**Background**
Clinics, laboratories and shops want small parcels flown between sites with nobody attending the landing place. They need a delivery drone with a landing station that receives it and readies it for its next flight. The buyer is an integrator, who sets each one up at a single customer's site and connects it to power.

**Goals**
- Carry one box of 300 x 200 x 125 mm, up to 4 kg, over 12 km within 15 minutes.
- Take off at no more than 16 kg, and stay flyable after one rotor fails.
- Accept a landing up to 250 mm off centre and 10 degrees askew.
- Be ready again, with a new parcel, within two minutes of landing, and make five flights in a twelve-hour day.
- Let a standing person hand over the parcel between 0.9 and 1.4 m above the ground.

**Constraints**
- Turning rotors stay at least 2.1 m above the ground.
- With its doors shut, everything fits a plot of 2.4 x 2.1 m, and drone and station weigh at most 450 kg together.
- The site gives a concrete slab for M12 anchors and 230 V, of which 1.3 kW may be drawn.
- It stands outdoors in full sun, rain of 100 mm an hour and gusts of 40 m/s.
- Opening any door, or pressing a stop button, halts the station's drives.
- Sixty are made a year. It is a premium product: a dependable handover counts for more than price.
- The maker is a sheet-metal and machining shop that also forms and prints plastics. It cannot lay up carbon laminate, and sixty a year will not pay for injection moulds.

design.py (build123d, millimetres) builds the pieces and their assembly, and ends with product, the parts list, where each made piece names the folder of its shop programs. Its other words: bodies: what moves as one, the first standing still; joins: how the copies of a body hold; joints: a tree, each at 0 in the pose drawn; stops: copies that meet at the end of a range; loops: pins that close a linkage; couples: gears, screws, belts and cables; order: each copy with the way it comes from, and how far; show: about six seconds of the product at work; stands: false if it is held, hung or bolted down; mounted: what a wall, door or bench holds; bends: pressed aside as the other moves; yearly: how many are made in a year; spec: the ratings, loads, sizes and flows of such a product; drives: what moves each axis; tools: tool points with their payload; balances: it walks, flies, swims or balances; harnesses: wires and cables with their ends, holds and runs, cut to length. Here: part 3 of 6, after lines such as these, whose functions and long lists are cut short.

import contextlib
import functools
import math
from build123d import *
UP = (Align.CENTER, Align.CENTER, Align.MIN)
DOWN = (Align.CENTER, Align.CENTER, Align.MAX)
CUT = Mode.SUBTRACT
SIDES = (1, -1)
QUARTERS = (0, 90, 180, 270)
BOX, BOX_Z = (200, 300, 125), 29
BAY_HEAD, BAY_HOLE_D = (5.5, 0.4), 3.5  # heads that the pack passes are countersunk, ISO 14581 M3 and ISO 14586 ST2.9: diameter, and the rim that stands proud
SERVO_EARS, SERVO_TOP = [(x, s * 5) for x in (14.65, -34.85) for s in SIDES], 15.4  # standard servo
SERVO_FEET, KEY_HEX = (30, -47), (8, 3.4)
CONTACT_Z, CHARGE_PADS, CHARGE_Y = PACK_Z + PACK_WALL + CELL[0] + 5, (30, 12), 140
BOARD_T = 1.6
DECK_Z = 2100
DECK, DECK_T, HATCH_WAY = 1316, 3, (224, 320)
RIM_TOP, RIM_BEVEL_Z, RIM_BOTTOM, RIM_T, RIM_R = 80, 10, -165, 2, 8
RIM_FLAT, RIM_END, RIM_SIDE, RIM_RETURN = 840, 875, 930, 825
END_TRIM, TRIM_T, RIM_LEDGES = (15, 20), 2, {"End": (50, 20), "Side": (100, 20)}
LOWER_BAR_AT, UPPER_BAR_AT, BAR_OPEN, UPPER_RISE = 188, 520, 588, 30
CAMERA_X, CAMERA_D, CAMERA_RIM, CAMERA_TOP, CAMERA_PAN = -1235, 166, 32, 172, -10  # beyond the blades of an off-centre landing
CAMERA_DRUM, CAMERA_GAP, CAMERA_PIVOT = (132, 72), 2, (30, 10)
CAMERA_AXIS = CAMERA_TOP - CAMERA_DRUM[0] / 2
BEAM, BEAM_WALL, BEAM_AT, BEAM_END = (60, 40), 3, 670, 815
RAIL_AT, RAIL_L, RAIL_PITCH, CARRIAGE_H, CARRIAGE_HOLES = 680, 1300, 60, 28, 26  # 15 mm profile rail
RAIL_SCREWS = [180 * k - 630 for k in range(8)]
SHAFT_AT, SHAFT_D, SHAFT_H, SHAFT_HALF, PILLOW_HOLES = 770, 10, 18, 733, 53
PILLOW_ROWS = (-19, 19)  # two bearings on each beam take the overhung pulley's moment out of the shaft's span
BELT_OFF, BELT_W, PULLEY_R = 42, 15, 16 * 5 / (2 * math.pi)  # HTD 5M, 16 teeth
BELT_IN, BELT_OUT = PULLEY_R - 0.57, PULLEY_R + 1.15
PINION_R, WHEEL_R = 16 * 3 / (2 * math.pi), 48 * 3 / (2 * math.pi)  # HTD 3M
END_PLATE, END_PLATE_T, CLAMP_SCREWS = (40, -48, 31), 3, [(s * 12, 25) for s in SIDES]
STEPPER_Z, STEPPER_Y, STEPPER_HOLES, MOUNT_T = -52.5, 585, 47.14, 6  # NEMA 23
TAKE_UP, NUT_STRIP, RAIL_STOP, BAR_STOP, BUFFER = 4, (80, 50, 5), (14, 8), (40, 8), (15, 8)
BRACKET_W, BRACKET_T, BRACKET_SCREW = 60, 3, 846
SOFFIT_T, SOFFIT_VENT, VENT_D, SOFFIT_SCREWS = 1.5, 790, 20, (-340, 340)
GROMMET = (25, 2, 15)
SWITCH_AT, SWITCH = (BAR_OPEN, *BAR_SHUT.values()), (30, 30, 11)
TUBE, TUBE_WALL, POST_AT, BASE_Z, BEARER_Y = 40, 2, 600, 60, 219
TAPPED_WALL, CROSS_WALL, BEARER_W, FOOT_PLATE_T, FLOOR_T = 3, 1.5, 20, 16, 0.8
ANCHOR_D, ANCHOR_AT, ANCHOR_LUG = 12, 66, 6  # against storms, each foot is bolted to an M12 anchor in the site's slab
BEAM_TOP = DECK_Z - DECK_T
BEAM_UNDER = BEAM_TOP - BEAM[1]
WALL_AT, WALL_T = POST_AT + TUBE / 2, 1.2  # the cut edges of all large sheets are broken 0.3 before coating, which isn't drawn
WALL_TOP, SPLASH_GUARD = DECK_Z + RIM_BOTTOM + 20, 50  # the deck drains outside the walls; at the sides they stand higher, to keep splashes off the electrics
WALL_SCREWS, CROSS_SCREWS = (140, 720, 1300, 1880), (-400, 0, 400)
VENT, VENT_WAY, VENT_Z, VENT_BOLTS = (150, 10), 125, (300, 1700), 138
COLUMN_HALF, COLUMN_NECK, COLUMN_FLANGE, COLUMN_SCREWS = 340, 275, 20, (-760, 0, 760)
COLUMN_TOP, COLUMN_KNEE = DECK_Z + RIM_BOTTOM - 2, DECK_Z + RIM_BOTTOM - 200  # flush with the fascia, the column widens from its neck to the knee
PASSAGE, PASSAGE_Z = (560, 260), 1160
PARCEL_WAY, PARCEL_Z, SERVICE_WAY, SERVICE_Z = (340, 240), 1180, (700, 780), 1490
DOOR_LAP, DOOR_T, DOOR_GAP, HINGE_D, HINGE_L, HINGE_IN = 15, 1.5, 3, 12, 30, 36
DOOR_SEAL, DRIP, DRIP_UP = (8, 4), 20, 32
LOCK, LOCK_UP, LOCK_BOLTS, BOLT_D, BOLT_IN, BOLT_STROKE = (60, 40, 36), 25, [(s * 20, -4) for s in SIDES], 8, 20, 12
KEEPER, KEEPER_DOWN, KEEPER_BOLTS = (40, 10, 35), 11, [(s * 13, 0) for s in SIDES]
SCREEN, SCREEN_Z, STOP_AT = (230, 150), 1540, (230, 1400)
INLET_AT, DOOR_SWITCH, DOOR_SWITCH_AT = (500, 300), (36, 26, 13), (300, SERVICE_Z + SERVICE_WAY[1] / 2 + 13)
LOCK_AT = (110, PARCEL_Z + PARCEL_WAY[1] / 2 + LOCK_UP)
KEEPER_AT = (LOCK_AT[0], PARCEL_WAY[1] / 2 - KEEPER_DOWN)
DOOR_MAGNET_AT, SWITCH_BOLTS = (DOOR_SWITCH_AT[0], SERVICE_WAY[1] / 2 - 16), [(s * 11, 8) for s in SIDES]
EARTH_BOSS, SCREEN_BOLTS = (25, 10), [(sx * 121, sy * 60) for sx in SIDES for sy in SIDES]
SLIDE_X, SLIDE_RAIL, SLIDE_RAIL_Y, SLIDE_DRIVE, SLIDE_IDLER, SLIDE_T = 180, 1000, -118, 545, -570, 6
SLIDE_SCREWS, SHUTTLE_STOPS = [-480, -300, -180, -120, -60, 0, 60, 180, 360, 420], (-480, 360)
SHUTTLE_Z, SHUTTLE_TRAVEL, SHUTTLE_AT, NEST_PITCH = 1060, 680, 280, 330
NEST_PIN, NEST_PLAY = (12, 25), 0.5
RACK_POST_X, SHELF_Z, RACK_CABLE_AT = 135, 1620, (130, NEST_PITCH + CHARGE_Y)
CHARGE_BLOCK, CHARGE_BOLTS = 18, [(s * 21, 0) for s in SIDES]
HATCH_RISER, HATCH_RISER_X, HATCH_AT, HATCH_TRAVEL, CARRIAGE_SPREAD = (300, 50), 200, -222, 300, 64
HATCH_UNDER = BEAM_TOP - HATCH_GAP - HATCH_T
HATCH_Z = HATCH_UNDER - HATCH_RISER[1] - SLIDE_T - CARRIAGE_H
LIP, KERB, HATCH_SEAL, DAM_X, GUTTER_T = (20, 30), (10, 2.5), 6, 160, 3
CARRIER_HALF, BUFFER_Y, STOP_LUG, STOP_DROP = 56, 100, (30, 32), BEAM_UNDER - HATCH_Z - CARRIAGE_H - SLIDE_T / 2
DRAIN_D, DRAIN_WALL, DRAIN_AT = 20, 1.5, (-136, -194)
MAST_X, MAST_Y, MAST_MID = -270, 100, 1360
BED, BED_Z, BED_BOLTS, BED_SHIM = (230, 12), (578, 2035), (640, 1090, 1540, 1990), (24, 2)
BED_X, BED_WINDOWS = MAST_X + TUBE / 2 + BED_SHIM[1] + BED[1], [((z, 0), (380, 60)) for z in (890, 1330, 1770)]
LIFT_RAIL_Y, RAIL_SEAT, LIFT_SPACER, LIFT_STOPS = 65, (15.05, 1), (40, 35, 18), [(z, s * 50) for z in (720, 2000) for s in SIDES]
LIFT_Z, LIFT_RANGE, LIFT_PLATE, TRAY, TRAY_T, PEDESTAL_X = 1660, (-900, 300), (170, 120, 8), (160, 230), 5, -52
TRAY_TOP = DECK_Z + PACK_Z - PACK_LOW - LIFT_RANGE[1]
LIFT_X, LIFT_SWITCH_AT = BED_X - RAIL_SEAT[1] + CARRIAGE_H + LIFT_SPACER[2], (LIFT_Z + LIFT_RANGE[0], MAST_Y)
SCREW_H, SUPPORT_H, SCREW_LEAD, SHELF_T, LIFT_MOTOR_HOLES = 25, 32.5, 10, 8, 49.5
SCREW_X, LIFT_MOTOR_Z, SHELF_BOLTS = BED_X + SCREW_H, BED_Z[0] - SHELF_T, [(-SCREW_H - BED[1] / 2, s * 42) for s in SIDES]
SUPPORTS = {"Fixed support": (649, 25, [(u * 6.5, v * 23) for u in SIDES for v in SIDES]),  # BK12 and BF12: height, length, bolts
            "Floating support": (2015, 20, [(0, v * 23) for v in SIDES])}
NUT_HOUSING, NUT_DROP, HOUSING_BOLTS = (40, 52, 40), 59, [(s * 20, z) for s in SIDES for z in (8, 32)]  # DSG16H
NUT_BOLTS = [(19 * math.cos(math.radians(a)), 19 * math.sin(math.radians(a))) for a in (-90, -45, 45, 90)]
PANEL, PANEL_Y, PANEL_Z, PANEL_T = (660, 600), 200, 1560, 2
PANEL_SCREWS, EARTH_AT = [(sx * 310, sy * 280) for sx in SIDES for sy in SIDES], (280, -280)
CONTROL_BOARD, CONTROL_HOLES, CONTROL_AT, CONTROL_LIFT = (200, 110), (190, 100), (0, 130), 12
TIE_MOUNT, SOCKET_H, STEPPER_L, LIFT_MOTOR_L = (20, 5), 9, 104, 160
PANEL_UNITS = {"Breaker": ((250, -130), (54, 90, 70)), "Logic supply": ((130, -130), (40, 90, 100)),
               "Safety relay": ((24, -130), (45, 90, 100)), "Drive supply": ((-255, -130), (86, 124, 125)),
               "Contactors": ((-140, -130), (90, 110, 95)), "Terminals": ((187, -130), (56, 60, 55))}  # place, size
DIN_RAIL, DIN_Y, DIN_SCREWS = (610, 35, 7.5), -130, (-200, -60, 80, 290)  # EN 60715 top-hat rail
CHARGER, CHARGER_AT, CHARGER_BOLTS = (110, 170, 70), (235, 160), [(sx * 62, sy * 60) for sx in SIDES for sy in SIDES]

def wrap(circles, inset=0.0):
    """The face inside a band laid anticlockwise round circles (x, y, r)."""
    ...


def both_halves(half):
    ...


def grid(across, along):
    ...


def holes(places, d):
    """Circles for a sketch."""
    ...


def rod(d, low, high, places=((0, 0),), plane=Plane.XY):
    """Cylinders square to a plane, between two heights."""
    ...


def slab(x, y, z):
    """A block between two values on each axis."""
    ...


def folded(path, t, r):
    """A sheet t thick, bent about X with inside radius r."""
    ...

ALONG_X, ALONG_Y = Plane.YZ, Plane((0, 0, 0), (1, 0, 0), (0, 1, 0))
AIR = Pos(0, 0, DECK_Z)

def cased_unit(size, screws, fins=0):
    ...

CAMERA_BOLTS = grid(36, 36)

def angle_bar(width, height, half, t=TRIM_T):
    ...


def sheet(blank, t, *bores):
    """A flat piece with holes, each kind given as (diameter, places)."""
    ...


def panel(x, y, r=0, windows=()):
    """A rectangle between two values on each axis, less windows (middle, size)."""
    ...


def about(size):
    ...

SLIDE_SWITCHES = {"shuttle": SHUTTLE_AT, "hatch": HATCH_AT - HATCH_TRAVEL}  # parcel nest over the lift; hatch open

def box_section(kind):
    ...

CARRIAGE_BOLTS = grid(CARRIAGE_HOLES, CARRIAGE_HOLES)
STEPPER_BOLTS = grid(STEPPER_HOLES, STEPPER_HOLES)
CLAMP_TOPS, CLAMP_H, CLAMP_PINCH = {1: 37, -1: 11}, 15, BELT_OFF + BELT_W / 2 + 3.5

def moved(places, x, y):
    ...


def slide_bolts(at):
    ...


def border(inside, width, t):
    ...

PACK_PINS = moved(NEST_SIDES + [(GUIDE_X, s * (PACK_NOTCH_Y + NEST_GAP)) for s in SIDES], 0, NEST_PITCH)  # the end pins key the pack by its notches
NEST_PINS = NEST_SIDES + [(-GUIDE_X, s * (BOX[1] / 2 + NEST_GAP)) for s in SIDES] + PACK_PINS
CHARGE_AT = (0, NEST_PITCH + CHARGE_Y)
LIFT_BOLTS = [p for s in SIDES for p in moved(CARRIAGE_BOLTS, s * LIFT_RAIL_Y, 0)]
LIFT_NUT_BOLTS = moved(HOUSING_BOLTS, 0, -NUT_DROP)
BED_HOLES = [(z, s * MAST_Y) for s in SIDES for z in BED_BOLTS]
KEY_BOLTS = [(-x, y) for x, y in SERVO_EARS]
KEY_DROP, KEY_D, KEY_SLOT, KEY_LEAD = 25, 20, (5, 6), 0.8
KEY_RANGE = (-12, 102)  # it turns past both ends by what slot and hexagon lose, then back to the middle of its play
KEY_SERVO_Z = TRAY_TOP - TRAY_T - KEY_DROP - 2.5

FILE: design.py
def make_motor_shelf():
    return sheet(panel((-SCREW_H - BED[1] - 1, 35), about(104), 3), SHELF_T, (6.6, SHELF_BOLTS), (50.4, [(0, 0)]), (5, grid(LIFT_MOTOR_HOLES, LIFT_MOTOR_HOLES)))


def make_tray():
    return sheet(panel(about(TRAY[0]), about(TRAY[1]), 10), TRAY_T, (KEY_D + 1, [(0, 0)]), (3, KEY_BOLTS))


def make_battery_key():
    top = TRAY_TOP - KEY_SERVO_Z - 0.2
    with BuildPart() as key:
        add(rod(KEY_D, SERVO_TOP - KEY_HEX[1], top))
        with BuildSketch(Plane.XY.offset(SERVO_TOP)):
            RegularPolygon(KEY_HEX[0] / 2 + 0.18, 6, major_radius=False)
        extrude(amount=-KEY_HEX[1], mode=CUT)
        add(rod(3.3, 0, top) + rod(6.2, SERVO_TOP + 3, top), mode=CUT)
        with BuildSketch(ALONG_X):
            half = KEY_SLOT[0] / 2
            Polygon(*both_halves([(half, top - KEY_SLOT[1]), (half, top - KEY_LEAD), (half + KEY_LEAD, top)]), align=None)
        extrude(amount=KEY_D, both=True, mode=CUT)
    return key.part


# ---------------------------------------------------------------- cabinet; below the column's top corner
CROSS_LEVELS = (BASE_Z + TUBE / 2, SHUTTLE_Z - 1.5 * TUBE, HATCH_Z - 1.5 * TUBE)
WALL_BOLTS = [(s * POST_AT, z) for s in SIDES for z in WALL_SCREWS] + [(x, z) for x in CROSS_SCREWS for z in CROSS_LEVELS]
COLUMN_MID = (BASE_Z + COLUMN_KNEE - 5) / 2
COLUMN_BOLTS = [(s * (COLUMN_HALF + COLUMN_FLANGE - 8), COLUMN_MID + z) for s in SIDES for z in COLUMN_SCREWS]
COLUMN_DEPTH = RIM_END - WALL_AT - WALL_T
CHEEK_PATH = [(x - WALL_T / 2, z, (COLUMN_DEPTH - WALL_T) / 2) for x, z in ((COLUMN_HALF, BASE_Z), (COLUMN_HALF, COLUMN_KNEE), (COLUMN_NECK, COLUMN_TOP - WALL_T - 0.2))]
LATCH_IN = 30


def wall(windows, *bores, top=WALL_TOP):
    """The sealant in which walls, column and deck are bedded isn't drawn"""
    return sheet(panel(about(2 * WALL_AT), (BASE_Z, top), 0, windows), WALL_T, (4.8, WALL_BOLTS), *bores)


def make_side_wall():
    return wall([((0, z), (VENT_WAY, VENT_WAY)) for z in VENT_Z], (4.5, [p for z in VENT_Z for p in moved(grid(VENT_BOLTS, VENT_BOLTS), 0, z)]),
                top=WALL_TOP + SPLASH_GUARD)


def make_front_wall():
    return wall([((0, PASSAGE_Z), PASSAGE), ((0, SCREEN_Z - 50), (PASSAGE[0], 260))], (3.3, COLUMN_BOLTS))


def make_rear_wall():
    return wall([((0, SERVICE_Z), SERVICE_WAY)], (16.3, [INLET_AT]), (4.5, moved(SWITCH_BOLTS, *DOOR_SWITCH_AT)))


def make_column_front():
    """Its top runs up past the soffit's edge to the fascia."""
    with BuildSketch() as blank:
        Polygon(*both_halves([(COLUMN_HALF, BASE_Z), (COLUMN_HALF, COLUMN_KNEE), (COLUMN_NECK - 1, COLUMN_TOP + SOFFIT_T)]), align=None)
        for z, size in ((PARCEL_Z, PARCEL_WAY), (SCREEN_Z, SCREEN)):
            with Locations((0, z)):
                RectangleRounded(*size, 3, mode=CUT)
    return sheet(blank.sketch, WALL_T, (22.4, [STOP_AT]), (3.4, moved(SCREEN_BOLTS, 0, SCREEN_Z)), (4.5, moved(LOCK_BOLTS, *LOCK_AT)))


def make_column_cheek():
    with BuildPart() as cheek:
        add(folded(CHEEK_PATH, WALL_T, WALL_T))
    return cheek.part


def make_column_cap():
    return sheet(panel(about(2 * COLUMN_NECK), about(COLUMN_DEPTH - WALL_T)), WALL_T)


def make_column_end():
    return sheet(panel(about(2 * (COLUMN_HALF - WALL_T)), about(COLUMN_DEPTH - WALL_T), 2), WALL_T, (8, [(s * 280, 0) for s in SIDES]))


def make_column_angle():
    """Spot-welded to a cheek's back edge."""
    with BuildPart() as angle:
        add(angle_bar(COLUMN_FLANGE, COLUMN_FLANGE, COLUMN_MID - BASE_Z))
        add(rod(4.8, 0, TRIM_T, [(x, COLUMN_FLANGE - 8) for x in COLUMN_SCREWS]), mode=CUT)
    return angle.part


def make_floor():
    return sheet(panel(about(2 * WALL_AT - 10), about(2 * WALL_AT - 10), 0, [(p, (TUBE + 10, TUBE + 10)) for p in grid(2 * POST_AT, 2 * POST_AT)]), FLOOR_T,
                 (8, grid(900, 900)), (DRAIN_D + 4, [DRAIN_AT]))


def door(way, *bores):
    return sheet(panel(about(way[0] + 2 * DOOR_LAP), about(way[1] + 2 * DOOR_LAP), 8), DOOR_T, (20.3, [(way[0] / 2 - LATCH_IN, 0)]), *bores)


def make_parcel_door():
    return door(PARCEL_WAY, (4.5, moved(KEEPER_BOLTS, *KEEPER_AT)))


def make_service_door():
    return door(SERVICE_WAY, (4.5, moved([(x, -y) for x, y in SWITCH_BOLTS], *DOOR_MAGNET_AT)))


def make_door_stile():
    return box_section("door stile")


def make_door_rail():
    return box_section("door rail")


def make_parcel_drip():
    return angle_bar(DRIP, DRIP, PARCEL_WAY[0] / 2 + DOOR_LAP)


def make_service_drip():
    return angle_bar(DRIP, DRIP, SERVICE_WAY[0] / 2 + DOOR_LAP)


KEEPER_EYE = BOLT_IN + WALL_T + DOOR_GAP


def make_lock_keeper():
    with BuildPart() as keeper:
        Box(*KEEPER, align=DOWN)
        add(rod(BOLT_D + 2, *about(KEEPER[1]), [(0, KEEPER_EYE)], ALONG_Y) + rod(4, -9, 0, KEEPER_BOLTS) + rod(3.3, -12, 0, KEEPER_BOLTS), mode=CUT)
    return keeper.part


def make_latch_knob():
    with BuildPart() as knob:
        with BuildSketch(Plane.XY.offset(10)):
            SlotOverall(48, 14)
        extrude(amount=16)
        fillet(knob.faces().sort_by(Axis.Z)[-1].edges(), 2)
        add(rod(14, 1.8, 10))
        add([slab(about(7.4), about(7.4), (0, 6)), *rod(4.5, 0, 26), *rod(8, 10, 26)], mode=CUT)
    return knob.part


def make_foot_plate():
    return sheet(panel(about(TUBE), about(TUBE)), FOOT_PLATE_T, (16, [(0, 0)]))


CONTROL_BOLTS = moved(grid(*CONTROL_HOLES), *CONTROL_AT)
DIN_BOLTS = [(x, DIN_Y) for x in DIN_SCREWS]
PANEL_TAPS = DIN_BOLTS + moved(CHARGER_BOLTS, *CHARGER_AT)


def make_control_panel():
    return sheet(panel(about(PANEL[0]), about(PANEL[1]), 5), PANEL_T, (4.5, [*PANEL_SCREWS, EARTH_AT]), (3.4, CONTROL_BOLTS), (4, PANEL_TAPS))


# ---------------------------------------------------------------- bought units of the station
def rail_section(play=0.0):
    half = [(7.5 + play, 0), (7.5 + play, 6), (5.5 + play, 8), (5.5 + play, 10), (7.5 + play, 12), (7.5 + play, 15 + play)]
    return ALONG_X * Face(Wire.make_polygon(both_halves(half)))


def profile_rail(length):
    with BuildPart() as rail:
        extrude(rail_section(), length / 2, both=True)
        with Locations((0, 0, 15)):
            with GridLocations(RAIL_PITCH, 1, length // RAIL_PITCH + 1, 1):
                CounterBoreHole(2.25, 3.75, 5.3)
    return rail.part


def make_long_rail():
    return profile_rail(RAIL_L)


def make_short_rail():
    return profile_rail(SLIDE_RAIL)


def make_carriage():
    with BuildPart() as carriage:
        add([slab(about(39.4), about(34), (4.3, CARRIAGE_H)), slab(about(61.4), about(33), (4.8, CARRIAGE_H - 1))])
        extrude(rail_section(0.04), 31, both=True, mode=CUT)
        add(rod(4, CARRIAGE_H - 6, CARRIAGE_H, CARRIAGE_BOLTS), mode=CUT)
    return carriage.part


def make_pillow_block():
    with BuildPart() as block:
        Box(PILLOW_HOLES + 14, 16, 6, align=UP)
        add(rod(34, -8, 8, [(0, -SHAFT_H)], ALONG_Y) + rod(15, -11, 11, [(0, -SHAFT_H)], ALONG_Y))
        add(rod(SHAFT_D + 0.06, -11, 11, [(0, -SHAFT_H)], ALONG_Y) + rod(7, 0, 6, [(s * PILLOW_HOLES / 2, 0) for s in SIDES]), mode=CUT)
    return block.part


def pulley(radius, teeth, land, width, bore, hub, grubs=1):
    """Belt centred on z = 0; the hub lies above, with its first set screw along X."""
    face = width / 2 + 1
    with BuildPart() as wheel:
        with BuildSketch():
            Circle(radius - land)
            with PolarLocations(radius - 2 * land, teeth):
                Circle(2.5 * land, mode=CUT)
        extrude(amount=face, both=True)
        add(rod(2 * radius + 3, face, face + 1.5) + rod(2 * radius + 3, -face - 1.5, -face) + rod(20, face + 1.5, hub))
        Hole(bore / 2)
        with PolarLocations(0, grubs, angular_range=90 * grubs):
            add(rod(4, 0, 10, [(0, face + 5.5)], ALONG_X), mode=CUT)
    return wheel.part


def make_shaft_pulley():
    return pulley(PULLEY_R, 16, 0.57, BELT_W, SHAFT_D, 18)


def make_motor_pulley():
    return pulley(PULLEY_R, 16, 0.57, BELT_W, 8, 18)


def make_reduction_pinion():
    return pulley(PINION_R, 16, 0.38, 9, 8, 14)


def make_reduction_wheel():
    return pulley(WHEEL_R, 48, 0.38, 9, SHAFT_D, 14, 2)


SLEEVE_L = RAIL_AT + BELT_OFF - 18 - BEAM_AT - PILLOW_ROWS[1] - 11.2


def make_shaft_sleeve():
    with BuildPart() as sleeve:
        Cylinder(7.5, SLEEVE_L, align=UP)
        Hole(5.5)
    return sleeve.part


def make_idler():
    with BuildPart() as idler:
        add(rod(2 * BELT_IN, -8.5, 8.5) + rod(28, 8.5, 10) + rod(28, -10, -8.5) + rod(12, -15.8, 13.8))
        Hole(4.03)
    return idler.part


def belt(first, second, land, back, width):
    """The belt's backing round two pulleys (x, y, pitch radius); its teeth, and an open belt's two ends in their clamp, aren't drawn"""
    with BuildPart() as loop:
        with BuildSketch():
            add(wrap([first, second], -back))
            add(wrap([first, second], land), mode=CUT)
        extrude(amount=width / 2, both=True)
    return loop.part


def make_bar_belt():
    return belt((-SHAFT_AT, 0, PULLEY_R), (SHAFT_AT, 0, PULLEY_R), 0.57, 1.15, BELT_W)


def make_slide_belt():
    return belt((SLIDE_IDLER, 0, PULLEY_R), (SLIDE_DRIVE, 0, PULLEY_R), 0.57, 1.15, BELT_W)


def make_short_belt():
    return belt((0, STEPPER_Z, PINION_R), (0, SHAFT_H - DECK_T, WHEEL_R), 0.38, 0.85, 9)

def make_long_belt():
    return belt((0, STEPPER_Z, PINION_R), (0, SHAFT_H - DECK_T + UPPER_RISE, WHEEL_R), 0.38, 0.85, 9)


def square_motor(side, length, pilot, bolts, rotor, shaft):
    with BuildPart() as motor:
        Box(side, side, length, align=DOWN)
        chamfer(motor.edges().filter_by(Axis.Z), 2)
        with Locations(*[(x * 1.2, y * 1.2, -5) for x, y in bolts]):
            Box(20, 20, length, align=DOWN, mode=CUT)
        add(rod(pilot, 0, 1.6) + rod(12, -length - SOCKET_H, -length))  # M12 socket
        add(rod(5.2, -5, 0, bolts) + rod(shaft + 0.1, -72, 2) + rod(rotor + 0.6, -62.1, -11.9), mode=CUT)
    return motor.part


def motor_rotor(rotor, shaft, length):
    with BuildPart() as core:
        add(rod(shaft, -70, length) + rod(rotor, -62, -12))
        add(slab((shaft / 2 - 0.5, shaft), about(shaft), (5, length)), mode=CUT)
    return core.part


def make_stepper():
    return square_motor(57, STEPPER_L, 38.1, STEPPER_BOLTS, 34, 8)


def make_stepper_rotor():
    return motor_rotor(34, 8, 25)


def make_lift_motor():
    return square_motor(60, LIFT_MOTOR_L, 50, grid(LIFT_MOTOR_HOLES, LIFT_MOTOR_HOLES), 30, 14)


def make_lift_rotor():
    return motor_rotor(30, 14, 30)


def make_coupling():
    with BuildPart() as coupling:
        add(rod(32, 10, 48))
        add(rod(14, 10, 31) + rod(10, 31, 48), mode=CUT)
    return coupling.part


SCREW_FOOT, SCREW_HEAD = (z + s * (length / 2 + gap) for s, gap, (z, length, _) in zip(SIDES, (0, 1), SUPPORTS.values()))


def make_ball_screw():
    with BuildPart() as screw:
        add(rod(10, LIFT_MOTOR_Z + 32, SCREW_HEAD + 21) + rod(12, SCREW_FOOT - 39, SCREW_FOOT) + rod(16, SCREW_FOOT, SCREW_HEAD) + rod(19, SCREW_FOOT - 33, SCREW_FOOT - 25.1))
    return screw.part


def make_ball_nut():
    with BuildPart() as nut:
        add(rod(48, -10, 0) + rod(28, 0, 47))
        Box(40, 60, 100, mode=Mode.INTERSECT)
        add(rod(16.1, -10, 47) + rod(5.5, -10, 0, NUT_BOLTS), mode=CUT)
    return nut.part


def make_nut_housing():
    with BuildPart() as housing:
        Box(*NUT_HOUSING, align=UP)
        Hole(14)
        add(rod(5, 0, 13, NUT_BOLTS) + rod(5, NUT_HOUSING[0] / 2 - 12, NUT_HOUSING[0] / 2, HOUSING_BOLTS, ALONG_X), mode=CUT)
    return housing.part


def screw_support(kind, bore):
    _, length, bolts = SUPPORTS[kind]
    with BuildPart() as support:
        Box(length, 60, SUPPORT_H, align=UP)
        Box(length, 34, 43, align=UP)
        add(rod(bore + 0.06, *about(length), [(0, SCREW_H)], ALONG_X) + rod(6.6, 0, SUPPORT_H, bolts), mode=CUT)
    return support.part


def make_fixed_support():
    return screw_support("Fixed support", 12)


def make_floating_support():
    return screw_support("Floating support", 10)


def make_bar_switch():
    with BuildPart() as switch:
        Box(*SWITCH, align=UP)
        Hole(2.2)
    return switch.part


CAMERA_FOOT = RIM_BOTTOM - SOFFIT_T


def make_camera_bowl():
    with BuildPart() as bowl:
        with BuildSketch(Plane.XZ):
            with BuildLine():
                r = CAMERA_D / 2
                Polyline((r, CAMERA_RIM - 8), (r, CAMERA_RIM), (r - 5, CAMERA_RIM), (r - 5, CAMERA_RIM - 6), (0, CAMERA_RIM - 6), (0, CAMERA_FOOT), (36, CAMERA_FOOT), (36, -100))
                ThreePointArc((36, -100), (68, -45), (r, CAMERA_RIM - 8))
            make_face()
        revolve()
        add(rod(5, CAMERA_FOOT, CAMERA_FOOT + 12, CAMERA_BOLTS) + rod(CAMERA_PIVOT[0], CAMERA_RIM - 6 - CAMERA_PIVOT[1], CAMERA_RIM), mode=CUT)
    return bowl.part


def make_camera_yoke():
    r, floor, gap = CAMERA_D / 2 - 11, CAMERA_RIM - 6, about(CAMERA_DRUM[1] + 2 * CAMERA_GAP)
    with BuildPart() as yoke:
        add(rod(2 * r, floor + 1, CAMERA_TOP - 6))
        fillet(yoke.edges().sort_by(Axis.Z)[-1], r - 8)
        add(rod(CAMERA_PIVOT[0] - 0.1, floor - CAMERA_PIVOT[1], floor + 1))
        add([slab(about(200), gap, (CAMERA_RIM + 22, CAMERA_TOP)), *rod(CAMERA_DRUM[0] + 2 * CAMERA_GAP, *gap, [(0, -CAMERA_AXIS)], ALONG_Y)], mode=CUT)
        add(rod(CAMERA_PIVOT[0], *about(CAMERA_DRUM[1] + 2 * CAMERA_PIVOT[1] + 0.1), [(0, -CAMERA_AXIS)], ALONG_Y), mode=CUT)
    return yoke.part


def make_camera_head():
    r = CAMERA_DRUM[0] / 2
    with BuildPart() as head:
        add(rod(2 * r, *about(CAMERA_DRUM[1]), plane=ALONG_Y))
        fillet(head.edges().filter_by(GeomType.CIRCLE), 12)
        add(rod(CAMERA_PIVOT[0] - 0.1, *about(CAMERA_DRUM[1] + 2 * CAMERA_PIVOT[1]), plane=ALONG_Y))
        add(rod(46, r - 10, r, plane=ALONG_X), mode=CUT)
    return head.part


def make_leveller():
    with BuildPart() as foot:
        Cone(40, 16, 18, align=UP)
        add(rod(16, 18, 90))
        with BuildSketch(Plane.XY.offset(18)):
            RegularPolygon(12, 6, major_radius=False)
        extrude(amount=12)
        with BuildSketch():
            add(wrap([(0, 0, 42), (ANCHOR_AT, 0, 18)]))
            add(holes([(ANCHOR_AT, 0)], ANCHOR_D + 2), mode=CUT)
        extrude(amount=ANCHOR_LUG)
    return foot.part


def make_buffer():
    with BuildPart() as buffer:
        add(rod(BUFFER[0], 0, BUFFER[1]) + rod(4, -6, 0))
        fillet(buffer.edges().sort_by(Axis.Z)[-1], 1.5)
    return buffer.part


def make_vent_grille():
    with BuildPart() as grille:
        Box(VENT[0], *VENT, align=UP)
        Box(VENT_WAY - 1, VENT_WAY - 1, 14, align=DOWN)  # holds the filter mat
        fillet(grille.edges().filter_by(Axis.Z), 4)
        Box(VENT_WAY - 5, VENT_WAY - 5, 14, align=DOWN, mode=CUT)
        with BuildSketch(ALONG_X):
            with GridLocations(15, 1, 7, 1):
                Polygon((0, 0), (11, 0), (0, VENT[1]), (-11, VENT[1]), align=None)
        extrude(amount=VENT_WAY / 2 - 5, both=True, mode=CUT)
        add(rod(4, 0, 8, grid(VENT_BOLTS, VENT_BOLTS)), mode=CUT)
    return grille.part


def door_seal(way):
    return border([v + DOOR_SEAL[0] for v in way], *DOOR_SEAL)


def make_parcel_seal():
    return door_seal(PARCEL_WAY)


def make_service_seal():
    return door_seal(SERVICE_WAY)


def make_door_lock():
    with BuildPart() as lock:
        Box(*LOCK, align=DOWN)
        fillet(lock.edges().filter_by(Axis.Z), 2)
        add(rod(BOLT_D + 0.1, -LOCK[1] / 2, LOCK[1] / 2 - 3, [(0, BOLT_IN)], ALONG_Y) + rod(4, -9, 0, LOCK_BOLTS), mode=CUT)
    return lock.part


def make_door_bolt():
    with BuildPart() as bolt:
        add(rod(BOLT_D, -LOCK_UP - KEEPER_DOWN - KEEPER[1] / 2, LOCK[1] / 2 - 3 - BOLT_STROKE, [(0, BOLT_IN)], ALONG_Y))
        chamfer(bolt.edges().sort_by(Axis.Y)[0], 1)
    return bolt.part


def make_charge_contacts():
    """Its two sprung pins stand 2 mm over the nest; the pack's weight presses them in."""
    with BuildPart() as block:
        Box(*CHARGE_PADS, CHARGE_BLOCK, align=DOWN)
        fillet(block.edges().filter_by(Axis.Z), 2)
        add([slab((-26, 26), about(CHARGE_PADS[1]), (-SLIDE_T - 2, -SLIDE_T)), *rod(4, 0, 2, [(s * 8, 0) for s in SIDES])])
        add(rod(3.4, -CHARGE_BLOCK, 0, CHARGE_BOLTS), mode=CUT)
    return block.part


def make_hinge_pin():
    with BuildPart() as half:
        add([*rod(HINGE_D, -HINGE_L, 0, [(0, -8)], ALONG_Y), *rod(7, 0, 20, [(0, -8)], ALONG_Y), slab((-3, 3), (-HINGE_L, 0), (0, 8))])
        add(slab((-20, 0), (-HINGE_L, 0), (0, 3)))
    return half.part


def make_hinge_socket():
    with BuildPart() as half:
        add([*rod(HINGE_D, 0, HINGE_L, [(0, -8)], ALONG_Y), slab((0, 20), (0, HINGE_L), (DOOR_GAP + DOOR_T, 7.5))])
        add(rod(7.1, 0, 21, [(0, -8)], ALONG_Y), mode=CUT)
    return half.part


def make_latch_body():
    with BuildPart() as body:
        add(rod(20, -4, 6) + rod(28, -2, 0))
        add(rod(10.1, -4, 6) + rod(15, 0, 6), mode=CUT)
    return body.part


def make_latch_tongue():
    """Its ramped flanks draw the door onto its seal."""
    with BuildPart() as tongue:
        add(slab((-9, 46), about(18), (-7, -DOOR_GAP - WALL_T)))
        top = tongue.faces().sort_by(Axis.Z)[-1]
        chamfer(top.edges().filter_by(Axis.X), 6, 1.8, reference=top)
        add([*rod(10, -7, 0), *rod(13, 0.05, 1.5), slab(about(7), about(7), (0, 6)), *rod(18, -7, -4.05)])
        add(rod(4, -2, 6), mode=CUT)
    return tongue.part


def make_screen():
    with BuildPart() as screen:
        Box(SCREEN[0] + 24, SCREEN[1] + 24, 8, align=UP)
        fillet(screen.edges().filter_by(Axis.Z), 6)
        Box(SCREEN[0] - 3, SCREEN[1] - 3, 40, align=DOWN)
        add(rod(3, 0, 6, SCREEN_BOLTS), mode=CUT)
    return screen.part


def make_stop_button():
    with BuildPart() as button:
        add(rod(22, -45, 18) + rod(30, 0, 8) + rod(40, 18, 30))
        fillet(button.edges().sort_by(Axis.Z)[-1], 6)
    return button.part


def make_door_switch():
    with BuildPart() as switch:
        Box(*DOOR_SWITCH, align=DOWN)
        add(rod(4.5, -DOOR_SWITCH[2], 0, SWITCH_BOLTS), mode=CUT)
    return switch.part


def make_door_magnet():
    with BuildPart() as magnet:
        Box(*DOOR_SWITCH, align=DOWN)
        fillet(magnet.edges().filter_by(Axis.Z), 1)
        add(rod(4.5, -DOOR_SWITCH[2], 0, SWITCH_BOLTS), mode=CUT)
    return magnet.part


def make_nest_pin():
    with BuildPart() as pin:
        add(rod(NEST_PIN[0], 0, 5) + rod(4, -SLIDE_T, 0))
        with Locations((0, 0, 5)):
            Cone(NEST_PIN[0] / 2, 2, NEST_PIN[1] - 5, align=UP)
        fillet(pin.edges().sort_by(Axis.Z)[-1], 1.5)
        with BuildSketch():
            RegularPolygon(NEST_PIN[0] / 2 - 0.5, 6, major_radius=False)
        extrude(amount=NEST_PIN[1], both=True, mode=Mode.INTERSECT)
    return pin.part


def make_gland():
    with BuildPart() as gland:
        add(rod(16, -8, 6) + rod(21, 5.5, 25))
        with BuildSketch():
            RegularPolygon(9.5, 6, major_radius=False)
        extrude(amount=3.5)
        Hole(4.4)
    return gland.part


def make_tie_mount():
    with BuildPart() as mount:
        Box(TIE_MOUNT[0], TIE_MOUNT[0], 1.5, align=UP)
        Box(9, 9, TIE_MOUNT[1], align=UP)
        add(slab(about(5), about(9), (1.5, 3.5)), mode=CUT)
    return mount.part


def make_grommet():
    across, flange, bore = GROMMET
    with BuildPart() as grommet:
        with Locations((0, 0, flange / 2), (0, 0, -SOFFIT_T - flange / 2)):
            Cylinder(across / 2, flange)
        fillet(grommet.edges(), 0.4 * flange)
        Cylinder(VENT_D / 2, SOFFIT_T, align=DOWN)
        Hole(bore / 2)
        fillet([e for e in grommet.edges().filter_by(GeomType.CIRCLE) if abs(e.radius - bore / 2) < 0.01], 0.2 * flange)
    return grommet.part


def make_din_rail():
    length, width, height = DIN_RAIL
    with BuildPart() as rail:
        with BuildSketch(ALONG_X):
            Polygon(*both_halves([(13.5, 0), (13.5, height - 1), (width / 2, height - 1), (width / 2, height), (12.5, height), (12.5, 1)]), align=None)
        extrude(amount=length / 2, both=True)
        add(rod(4.5, 0, 1, [(x, 0) for x in DIN_SCREWS]), mode=CUT)
    return rail.part


def rail_unit(name, fins=0):
    """Its sprung foot snaps behind the rail's flanges."""
    size, (_, width, height) = PANEL_UNITS[name][1], DIN_RAIL
    case, edge = cased_unit(size, (), fins), width / 2
    with BuildPart() as unit:
        add(case)
        add([slab(about(size[0]), about(size[1]), (0, height)), *(slab(about(14), sorted((s * (edge - 1), s * (edge + 3))), (0, 20)) for s in SIDES)], mode=CUT)
        with BuildSketch(ALONG_X):
            Polygon((edge + 0.4, 3.5), (edge + 1.2, 3.5), (edge + 1.2, 20), (edge, 20), (edge, height - 1), (edge - 0.6, height - 1), align=None)
            mirror(about=Plane.YZ)
        extrude(amount=6, both=True)
    return unit.part


def make_breaker():
    return rail_unit("Breaker")


def make_contactors():
    return rail_unit("Contactors", 1)


def make_terminals():
    return rail_unit("Terminals")


def make_charger():
    case = cased_unit(CHARGER, (), 14)
    with BuildPart() as charger:
        add(case)
        Box(CHARGER[0] + 28, CHARGER[1] - 30, 2, align=UP)
        add(rod(4.5, 0, 2, CHARGER_BOLTS), mode=CUT)
    return charger.part


def make_logic_supply():
    return rail_unit("Logic supply", 8)


def make_safety_relay():
    return rail_unit("Safety relay")


def make_drive_supply():
    return rail_unit("Drive supply", 12)


# ---------------------------------------------------------------- standard parts
def make_screw(standard, d, length):
    across, high, key = {"ISO4762": ({3: 5.5, 4: 7, 5: 8.5, 6: 10}.get(d), d, 2.5 if d == 3 else d - 1), "ISO7380": (1.9 * d, 0.55 * d, d / 2 + 0.5),
                         "ISO10642": (2.24 * d, 0, d / 2 + 0.5), "ISO4026": (d, 0, d / 2), "TAPPING": (1.9 * d, 0.83 * d, d / 2 + 0.5)}[standard]
    with BuildPart() as screw:
        Cylinder(d / 2, length, align=DOWN)
        chamfer(screw.edges().sort_by(Axis.Z)[0], 0.12 * d)
        if standard == "ISO10642":
            Cone(d / 2, across / 2, (across - d) / 2, align=DOWN)
        elif high:
            Cylinder(across / 2, high, align=UP)
            chamfer(screw.edges().sort_by(Axis.Z)[-1], high * (0.1 if standard == "ISO4762" else 0.55))
        with BuildSketch(Plane.XY.offset(high)):
            RegularPolygon(key / 2, 6, major_radius=False)
        extrude(amount=-0.45 * d, mode=CUT)
    return screw.part


def make_bay_screw(d, length):
    across, rim = BAY_HEAD
    with BuildPart() as screw:
        Cylinder(d / 2, length - rim, align=DOWN)
        chamfer(screw.edges().sort_by(Axis.Z)[0], 0.12 * d)
        Cone(d / 2, across / 2, (across - d) / 2, align=DOWN)
        Cylinder(across / 2, rim, align=UP)
        with BuildSketch(Plane.XY.offset(rim)):
            RegularPolygon(1.4, 6)
        extrude(amount=-0.8, mode=CUT)
    return screw.part


def make_shoulder_screw(d, length, thread, reach):
    with BuildPart() as screw:
        add(rod(thread, -reach, 0) + rod(d - 0.04, 0, length) + rod(1.6 * d, length, length + 0.6 * d))
        with BuildSketch(Plane.XY.offset(length + 0.6 * d)):
            RegularPolygon(d / 4, 6, major_radius=False)
        extrude(amount=-0.4 * d, mode=CUT)
    return screw.part


def make_nut(d, flats, high):
    with BuildPart() as nut:
        with BuildSketch():
            RegularPolygon(flats / 2, 6, major_radius=False)
            Circle(d / 2, mode=CUT)
        extrude(amount=high)
    return nut.part


def make_ring(d, high, bore):
    with BuildPart() as ring:
        Cylinder(d / 2, high, align=UP)
        Hole(bore / 2)
    return ring.part


def make_coiled_pin(d, length):
    with BuildPart() as pin:
        Cylinder(d / 2, length, align=UP)
        chamfer(pin.edges().filter_by(GeomType.CIRCLE), 0.1 * d)
        Hole(0.3 * d)
    return pin.part


def make_key_standoff():
    with BuildPart() as standoff:
        with BuildSketch():
            RegularPolygon(2.75, 6, major_radius=False)
        extrude(amount=KEY_DROP)
        add(rod(3, -4.5, 0))
        add(rod(3, KEY_DROP - 8, KEY_DROP), mode=CUT)
    return standoff.part


def make_o_ring():
    with BuildPart() as ring:
        Torus(4.6, 0.75)
    return ring.part


# ================================================================ where each copy goes, in the order of assembly
AT, BODIES, JOINS, JOINTS, COUPLES, DRIVES, LOOPS = {}, {"station": []}, [], [], [], [], []
STEPS, FASTENERS = [[]], {}
FLIP = Rot(180, 0, 0)
X, Y, Z = Vector(1, 0, 0), Vector(0, 1, 0), Vector(0, 0, 1)
SCREW_NAMES = {"ISO4762": "Cap screw", "ISO7380": "Button screw", "ISO10642": "Countersunk screw", "ISO4026": "Set screw", "TAPPING": "Tapping screw"}


def frame(origin, x, z):
    return Plane(origin, x_dir=x, z_dir=z).location


def point(place, *local):
    return [round(v, 3) for v in (place * Pos(*local or (0, 0, 0))).position]


def heading(place, way):
    return [round(v, 6) + 0.0 for v in (place * Pos(way)).position - place.position]


def copy_of(piece, place, body):
    AT.setdefault(piece, []).append(place)
    BODIES.setdefault(body, []).append(f"{piece}-{len(AT[piece])}")
    return BODIES[body][-1]


def step(copies, way, travel):
    STEPS[-1].append({"put": copies, "from": list(way), "travel": travel} if STEPS[-1] else {"put": copies})


def reached_by(*moves):
    """Further moves on the way out of the last step's place."""
    last = STEPS[-1][-1]
    last["path"] = [list(Vector(last.pop("from")) * last.pop("travel")), *map(list, moves)]


def put(piece, place, way=Z, travel=60, body="station", **joins):
    """One copy, brought in along its own direction way; joins name what it is welded, glued or pressed to."""
    name = copy_of(piece, place, body)
    step([name], heading(place, way), travel)
    JOINS.extend([name, other, kind] for kind, others in joins.items() for other in ([others] if isinstance(others, str) else others))
    return name


def put_unit(parts, way, travel):
    """The parts (piece, place, body) of one bought unit."""
    names = [copy_of(*part) for part in parts]
    step(names, heading(parts[0][1], way), travel)
    return names


def put_many(piece, face, places, body, travel=20):
    names = [copy_of(piece, face * Pos(*p), body) for p in places]
    step(names, heading(face, Z), travel)
    return names


def screws(standard, d, length, face, places=((0, 0),), body="station", past=4):
    size = f"{'M' * (standard != 'TAPPING')}{d}x{length}"
    piece = f"{SCREW_NAMES[standard]} {size}"
    FASTENERS[piece] = (f"{standard} {size}", standard, d, length)
    return put_many(piece, face, places, body, length + past)


def threaded(piece, place):
    name = copy_of(piece, place, "station")
    STEPS[-1].append({"put": [name], "in_place": "threaded"})
    return name


@contextlib.contextmanager
def group(name, way, travel):
    STEPS.append([])
    yield
    steps = STEPS.pop()
    STEPS[-1].append({"group": name, "steps": steps})
    step(["@" + name], way, travel)


def joint(name, kind, on, place, axis, span=None, **more):
    JOINTS.append({"name": name, "type": kind, "on": on, "moves": name, "at": point(place), "axis": heading(place, axis), **({"range": list(span)} if span else {}), **more})


ROOF = [AIR * Rot(0, 0, a) for a in QUARTERS]  # rear, left, front, right: Y points outward
WALLS = [Rot(0, 0, a) * frame((0, WALL_AT, 0), -X, Y) for a in QUARTERS]
SLIDES = {"shuttle": Pos(0, 0, SHUTTLE_Z), "hatch": Pos(0, 0, HATCH_Z) * Rot(0, 0, 90)}
PAIRS = {"lower": (2, 0, LOWER_BAR_AT), "upper": (1, UPPER_RISE, UPPER_BAR_AT)}  # side of the motor, rise, place of the bars
PANEL_FACE = frame((TUBE / 2 - POST_AT + PANEL_T, PANEL_Y, PANEL_Z), Y, X)
BELT_RATE = math.degrees(1 / PULLEY_R)
RACK_TOP, CLIMB = SHUTTLE_Z + CARRIAGE_H + SLIDE_T, 500
LIFT_TO_BAY, RACK_TO_BAY = DECK_Z + BOX_Z - TRAY_TOP, DECK_Z + BOX_Z - RACK_TOP
HATCH_STOP = frame((HATCH_TRAVEL - HATCH_AT + CARRIER_HALF + 2 + BUFFER[1], BUFFER_Y, BEAM_UNDER - STOP_DROP), -Y, -X)
RACK = Pos(0, -NEST_PITCH, 0)
FRAME, LIPS = {}, ["Long lip-1", "Long lip-2", "Short lip-1", "Short lip-2"]


def earth_point(host, place, body="station"):
    """A welded boss and its screw; the lead leaves along X."""
    put("Earth boss", place, travel=15, body=body, weld=host)
    face = place * Pos(0, 0, EARTH_BOSS[1])
    return end(screws("ISO4762", 4, 8, face, body=body)[0], "ring M4", face, (0, 0, 0), X, Z)


def weld_frame():
    level = BEAM_TOP - TUBE / 2
    across = lambda x, z: Pos(x, 0, z) * Rot(0, 0, 90)
    places = [side * Pos(0, BEAM_AT, level - DECK_Z) for side in ROOF]
    beams = []
    for place in places:
        beams.append(put("Roof beam", place, weld=beams[-1:] + beams[:len(beams) // 3]))
    for k, side in enumerate(ROOF):
        ends = {BEAM_AT: put("Outrigger", places[k - 1], weld=beams[k]), -BEAM_AT: beams[(k + 1) % 4]}
        for x, tube in ends.items():
            put("Nut strip", side * Pos(x, 0, -DECK_T - BEAM_WALL - NUT_STRIP[2]) * Rot(0, 0, 90), X, 90, weld=tube)
        if k == 1:
            ends[0] = put("Outrigger", places[0] * Pos(0, -BEAM_AT) * FLIP, -Z, weld=beams[k])
        for x, tube in ends.items():
            bracket = put("Rim bracket", side * Pos(x, 0, 0), Y, weld=tube)
            put("Weld nut", side * Pos(x, BRACKET_SCREW, RIM_BOTTOM + RIM_T + BRACKET_T), travel=20, weld=bracket)
    for k, _, _ in PAIRS.values():
        put("Bar motor plate", ROOF[k] * frame((SHAFT_AT, STEPPER_Y, STEPPER_Z), X, Y), X, weld=beams[k - 1])
    joists = [put("Deck joist", across(s * POST_AT, level), weld=beams[::2]) for s in SIDES]
    bearers = [put("Deck bearer", Pos(0, s * BEARER_Y, level), weld=joists) for s in SIDES]
    trimmer = put("Trimmer", across(MAST_X, level), weld=bearers)
    gutter, lip_z = put("Gutter floor", Pos(0, 0, BEAM_UNDER - GUTTER_T), -Z, weld=bearers), BEAM_UNDER + LIP[1] / 2
    for s in SIDES:
        put("Gutter dam", across(s * DAM_X, lip_z), weld=[gutter, *bearers])
        put("Long lip", across(s * (HATCH_WAY[0] + LIP[0]) / 2, lip_z), weld=gutter)
        put("Short lip", Pos(0, s * (HATCH_WAY[1] + LIP[0]) / 2, lip_z), weld=gutter)
    put("Kerb", Pos(0, 0, BEAM_UNDER + LIP[1]), weld=LIPS)
    put("Downpipe", Pos(*DRAIN_AT), -Z, weld=gutter)
    posts = []  # rear right, rear left, front left, front right
    for k, a in enumerate(QUARTERS):
        posts.append(put("Post", Rot(0, 0, a) * frame((POST_AT, POST_AT, 0), Z, Y), -X, weld=joists[k in (1, 2)]))
        put("Foot plate", Rot(0, 0, a) * Pos(POST_AT, POST_AT, BASE_Z - FOOT_PLATE_T), -Z, 20, weld=posts[-1])
    between = lambda k, z, piece="Cross tube", out=1: put(piece, Rot(0, 0, QUARTERS[k]) * frame((0, POST_AT, z), X, Y * out), Z * out, weld=[posts[k], posts[(k + 1) % 4]])
    sills = [between(k, BASE_Z + TUBE / 2) for k in range(4)]
    FRAME["bonds"] = [earth_point(tube, wall * frame((280, BASE_Z + TUBE, -TUBE / 2), X, Y)) for tube, wall in zip(sills, WALLS)]
    sill = put("Cross tube", across(MAST_X, BASE_Z + TUBE / 2), weld=sills[::2])
    masts = [put("Mast", frame((MAST_X, s * MAST_Y, 0), Z, X), -Z, weld=[sill, trimmer]) for s in SIDES]
    put("Stop lug", HATCH_STOP * Pos(0, 0, -MOUNT_T), weld=joists[0])
    FRAME.update(beams=beams, posts=posts, masts=masts, joists=joists, panel=[between(1, PANEL_Z + z, "Panel tube", -1) for _, z in PANEL_SCREWS[:2]])
    for (name, base), sides in zip(SLIDES.items(), ((0, 2), (1, 3))):
        FRAME[name] = [between(k, base.position.Z - 1.5 * TUBE) for k in sides]
        beam = FRAME[name + " beam"] = put("Slide beam", base * Pos(SLIDE_X, 0, -TUBE / 2) * Rot(0, 0, -90), X, 1300, weld=FRAME[name])
        put("Slide motor plate", base * frame((SLIDE_X + BELT_OFF + 19, SLIDE_DRIVE, SHAFT_H), Y, X), -X, weld=FRAME[name][0])
        put("Idler plate", base * frame((SLIDE_X + TUBE / 2, SLIDE_IDLER, SHAFT_H), Y, X), weld=beam)
    for k in (1, 3):
        between(k, CROSS_LEVELS[1])
    FRAME["heads"] = [between(k, CROSS_LEVELS[2]) for k in (0, 2)]
    put("Floor", Pos(0, 0, BASE_Z - FLOOR_T), -Z, 30, weld=sills)
    step([copy_of("Leveller", Rot(0, 0, a) * Pos(POST_AT, POST_AT) * Rot(0, 0, 45), "station") for a in QUARTERS], -Z, 45)
    put("Buffer", HATCH_STOP, travel=15)


def fit_rail(piece, place, carriages, bolts, stops=(), rise=0, aside=(), slid=0):
    _, *riders = put_unit([(piece, place, "station"), *(("Carriage", place * Pos(x, 0, 0), body) for x, body in carriages)], Z, 15)
    if aside:
        reached_by(*aside)
    covered = [x for x in bolts if any(abs(x - c) <= 36 for c, _ in carriages)]
    fix_at = lambda places: screws("ISO4762", 4, 45 if rise else 16, place * Pos(0, 0, 9.7), [(x, 0) for x in places], past=7)
    fix_at(x for x in bolts if x not in stops and x not in covered)
    if slid:  # the carriages are pushed along the rail for the screws that they cover
        fix_at(covered)
        STEPS[-1][-1]["aside"] = dict.fromkeys(riders, heading(place, X * slid))
    if stops:
        step([copy_of(stop, place * Pos(x, 0, 15), "station") for x, stop in stops.items()], heading(place, Z), 20)
        screws("ISO4762", 4, 30 + rise, place * Pos(0, 0, 15 + RAIL_STOP[1]), [(x, 0) for x in stops])


def fit_pulley(piece, place, body, way, shaft_r, travel=40, face=BELT_W / 2 + 1, grubs=1):
    name = put(piece, place, way, travel, body)
    for a in QUARTERS[:grubs]:
        screws("ISO4026", 4, 5, place * Rot(0, 0, a) * frame((shaft_r + 5, 0, face + 5.5), Y, X), body=body)
    return name


def fit_stepper(place, body):
    names = put_unit([("Stepper", place, "station"), ("Stepper rotor", place, body)], -Z, 40)
    screws("ISO4762", 4, 20, place * Pos(0, 0, -5) * FLIP, STEPPER_BOLTS, past=STEPPER_L)
    put_many("Lock nut M4", place * Pos(0, 0, MOUNT_T), STEPPER_BOLTS, "station")
    return names


def fit_switch(seat):
    name = put("Bar switch", seat, travel=15)
    screws("ISO4762", 4, 16, seat * Pos(0, 0, SWITCH[2]))
    return name, seat


def fit_lift():
    bed, flange, nut_face = frame((BED_X, 0, 0), Z, X), Pos(SCREW_X, 0, LIFT_MOTOR_Z), Pos(SCREW_X, 0, LIFT_Z - NUT_DROP)
    for place in BED_HOLES:
        put("Bed shim", bed * Pos(*place, -BED[1] - BED_SHIM[1]), travel=15, glue=FRAME["masts"][place[1] > 0])
    with group("lift axis", X, -SCREW_X):
        put("Lift bed", bed * Pos(0, 0, -BED[1]))
        for s in SIDES:
            fit_rail("Long rail", bed * Pos(MAST_MID, s * LIFT_RAIL_Y, -RAIL_SEAT[1]), [(LIFT_Z - MAST_MID, "lift")], RAIL_SCREWS)
        put_many("Rail stop", bed, LIFT_STOPS, "station")
        screws("ISO4762", 4, 16, bed * Pos(0, 0, RAIL_STOP[1]), LIFT_STOPS)
        FRAME["lift switch"] = fit_switch(bed * Pos(*LIFT_SWITCH_AT))
        screw, nut, *_ = put_unit([("Ball screw", Pos(SCREW_X, 0, 0), "lift screw"), ("Ball nut", nut_face, "lift"), ("Nut housing", nut_face, "lift"),
                                   *((piece, bed * Pos(z, 0), "station") for piece, (z, _, _) in SUPPORTS.items())], X, 60)
        screws("ISO4762", 5, 20, nut_face * Pos(0, 0, -10) * FLIP, NUT_BOLTS, "lift")
        for z, _, bolts in SUPPORTS.values():
            screws("ISO4762", 6, 45, bed * Pos(z, 0, SUPPORT_H), bolts)
        put("Motor shelf", flange, -Z)
        screws("ISO4762", 6, 20, flange * FLIP, SHELF_BOLTS)
        coupling = put("Coupling", flange, -Z, 60, "lift screw", clamp=screw)
        motor = put_unit([("Lift motor", flange, "station"), ("Lift rotor", flange, "lift screw")], -Z, 50)
        JOINS.append([coupling, motor[1], "clamp"])
        screws("ISO4762", 5, 12, flange * Pos(0, 0, -5) * FLIP, grid(LIFT_MOTOR_HOLES, LIFT_MOTOR_HOLES), past=LIFT_MOTOR_L + SOCKET_H)
    reached_by(Z * 1750)
    put_many("Washer", bed, BED_HOLES, "station")
    screws("ISO4762", 5, 20, bed * Pos(0, 0, 1), BED_HOLES)
    put_many("Lift spacer", bed * Pos(LIFT_Z, 0, CARRIAGE_H - RAIL_SEAT[1]), [(0, s * LIFT_RAIL_Y) for s in SIDES], "lift")
    face, servo = frame((LIFT_X, 0, LIFT_Z), Y, X), Pos(0, 0, KEY_SERVO_Z) * Rot(0, 0, 180)
    with group("lift carriage", X, 60):
        plate = put("Lift plate", face, body="lift")
        beam = put("Lift arm", Pos(0, 0, LIFT_Z), X, body="lift", weld=plate)
        pedestal = put("Pedestal", frame((PEDESTAL_X, 0, 0), Z, X), X, body="lift", weld=beam)
        put("Tray", Pos(0, 0, TRAY_TOP - TRAY_T), body="lift", weld=pedestal)
        put_many("Key standoff", Pos(0, 0, TRAY_TOP - TRAY_T) * FLIP, KEY_BOLTS, "lift")
        unit = put_unit([("Servo case", servo, "lift"), ("Servo spline", servo, "battery key")], -Z, 40)
        screws("ISO4762", 3, 8, servo * FLIP, SERVO_EARS, "lift")
        put("Battery key", servo, body="battery key")
        screws("ISO4762", 3, 8, servo * Pos(0, 0, SERVO_TOP + 3), body="battery key")
    reached_by(-Z * 200)
    screws("ISO4762", 4, 30, face * Pos(0, 0, LIFT_PLATE[2]), LIFT_BOLTS, "lift")
    screws("ISO4762", 5, 16, face * Pos(0, 0, LIFT_PLATE[2]), LIFT_NUT_BOLTS, "lift")
    joint("lift", "slide", "station", face, Y, LIFT_RANGE, after={"hatch": HATCH_TRAVEL})
    joint("lift screw", "hinge", "station", Pos(SCREW_X, 0, SCREW_FOOT - 10), Z)
    joint("battery key", "hinge", "lift", servo, Z, KEY_RANGE)
    COUPLES.append({"follows": "lift screw", "drive": "lift", "ratio": -360 / SCREW_LEAD, "between": [screw, nut], "unit": True})
    DRIVES.append({"joint": "lift", "by": motor, "rated": 700, "peak": 1400, "speed": 200, "brake": True})
    DRIVES.append({"joint": "battery key", "by": unit, "rated": 1, "peak": 2, "speed": 300})


def fit_slide(name, piece, home, travel, out=0):
    base, belt_x, at = SLIDES[name], SLIDE_X + BELT_OFF, home - out
    guide = base * Pos(SLIDE_X, at, 0) * Rot(0, 0, -90)
    fit_rail("Short rail", guide * Pos(at - SLIDE_RAIL_Y, 0, 0), [(SLIDE_RAIL_Y - at + s * CARRIAGE_SPREAD / 2, name) for s in SIDES],
             [x for x in SLIDE_SCREWS if name != "hatch" or abs(x - SLIDE_RAIL_Y) > DAM_X + TUBE],  # none under the gutter
             dict.fromkeys(SHUTTLE_STOPS * (name == "shuttle"), "Rail stop"), aside=[heading(base, Y * 100), heading(base, X * 150)], slid=200 * (name == "shuttle"))
    FRAME[name + " switch"] = fit_switch(base * frame((SLIDE_X + TUBE / 2, SLIDE_SWITCHES[name], -TUBE / 2), Y, X))
    drive, idle = (base * frame((belt_x, y, SHAFT_H), -Z, X) for y in (SLIDE_DRIVE, SLIDE_IDLER))
    motor = fit_stepper(drive * Pos(0, 0, 19 + MOUNT_T) * FLIP, name + " motor")
    wheel = fit_pulley("Motor pulley", drive, name + " motor", -Z, 3.5, 25)
    idler = put("Idler", idle, body=name + " idler")
    put("Idler bolt", idle * Pos(0, 0, TUBE / 2 + MOUNT_T - BELT_OFF))
    with group(name, Z, 8):
        plate = put(piece, base * Pos(0, -out, CARRIAGE_H), body=name)
        if name == "hatch":
            riser = put("Hatch riser", Pos(HATCH_RISER_X, 0, HATCH_UNDER - HATCH_RISER[1] / 2) * Rot(0, 0, 90), body=name, weld=plate)
            put("Hatch", Pos(0, 0, HATCH_UNDER), body=name, weld=riser)
            put("Buffer", frame((HATCH_RISER_X - TUBE / 2, BUFFER_Y, HATCH_UNDER - HATCH_RISER[1] / 2), Y, -X), travel=15, body=name)
        else:
            post = put("Rack post", RACK * frame((RACK_POST_X, NEST_PITCH, 0), Z, X), X, body=name, weld=plate)
            put("Rack spine", RACK * frame((RACK_POST_X, 0, RACK_TOP + TUBE / 2), Y, Z), body=name, weld=[plate, post])
            put("Pack shelf", RACK * Pos(0, 0, SHELF_Z), body=name, weld=post)
            for z, pins in ((RACK_TOP, NEST_PINS), (SHELF_Z + SLIDE_T, PACK_PINS)):
                put_many("Nest pin", RACK * Pos(0, 0, z), pins, name)
                put("Charge contacts", RACK * Pos(*CHARGE_AT, z), -Z, 30, name)
                screws("ISO7380", 3, 6, RACK * Pos(*CHARGE_AT, z - SLIDE_T - 2) * FLIP, CHARGE_BOLTS, name)
    reached_by(heading(base, -X * 5 - Y * 10), Z * 100)
    screws("ISO10642", 4, 10, base * Pos(0, 0, CARRIAGE_H + SLIDE_T), slide_bolts(at), name)
    clamp = put("Upper clamp", guide, Y, 80, name)
    screws("TAPPING", 2.9, 13, guide * Pos(0, 0, CARRIAGE_H + SLIDE_T), CLAMP_SCREWS, name)
    loop = threaded("Slide belt", base * frame((belt_x, 0, SHAFT_H), Y, X))
    screws("TAPPING", 2.9, 16, guide * Pos(0, CLAMP_PINCH, CLAMP_TOPS[1]), body=name)
    joint(name, "slide", "station", guide * Pos(0, 0, CARRIAGE_H), X, (-out, travel - out), **({"after": {"lift": LIFT_RANGE[0]}} if out else {}))
    joint(name + " motor", "hinge", "station", drive, Z)
    joint(name + " idler", "hinge", "station", idle, Z)
    COUPLES.append({"follows": name + " motor", "drive": name, "ratio": BELT_RATE, "between": [wheel, clamp], "belt": loop})
    COUPLES.append({"follows": name + " idler", "drive": name + " motor", "between": [idler, wheel], "belt": loop})
    DRIVES.append({"joint": name, "by": motor, "rated": 90, "peak": 150, "speed": 200})

def fit_panel():
    back = PANEL_FACE * Pos(0, 0, -PANEL_T)
    behind = lambda places: screws("ISO7380", 3, 6, back * FLIP, [(x, -y) for x, y in places])
    with group("control panel", X, 40):
        put("Control panel", back)
        rail = put("DIN rail", PANEL_FACE * Pos(0, DIN_Y))
        screws("ISO7380", 4, 8, PANEL_FACE * Pos(0, 0, 1), DIN_BOLTS)
        for piece, (place, _) in PANEL_UNITS.items():
            put(piece, PANEL_FACE * Pos(*place), snap=rail)
        put("Charger", PANEL_FACE * Pos(*CHARGER_AT))
        screws("ISO7380", 4, 8, PANEL_FACE * Pos(*CHARGER_AT, 2), CHARGER_BOLTS)
        put_many("Standoff", PANEL_FACE, CONTROL_BOLTS, "station")
        behind(CONTROL_BOLTS)
        put("Station board", PANEL_FACE * Pos(*CONTROL_AT, CONTROL_LIFT))
        screws("ISO7380", 3, 6, PANEL_FACE * Pos(0, 0, CONTROL_LIFT + BOARD_T), CONTROL_BOLTS)
    screws("ISO4762", 4, 10, PANEL_FACE, PANEL_SCREWS)
    FRAME["earth"], = screws("ISO4762", 4, 10, PANEL_FACE, [EARTH_AT])
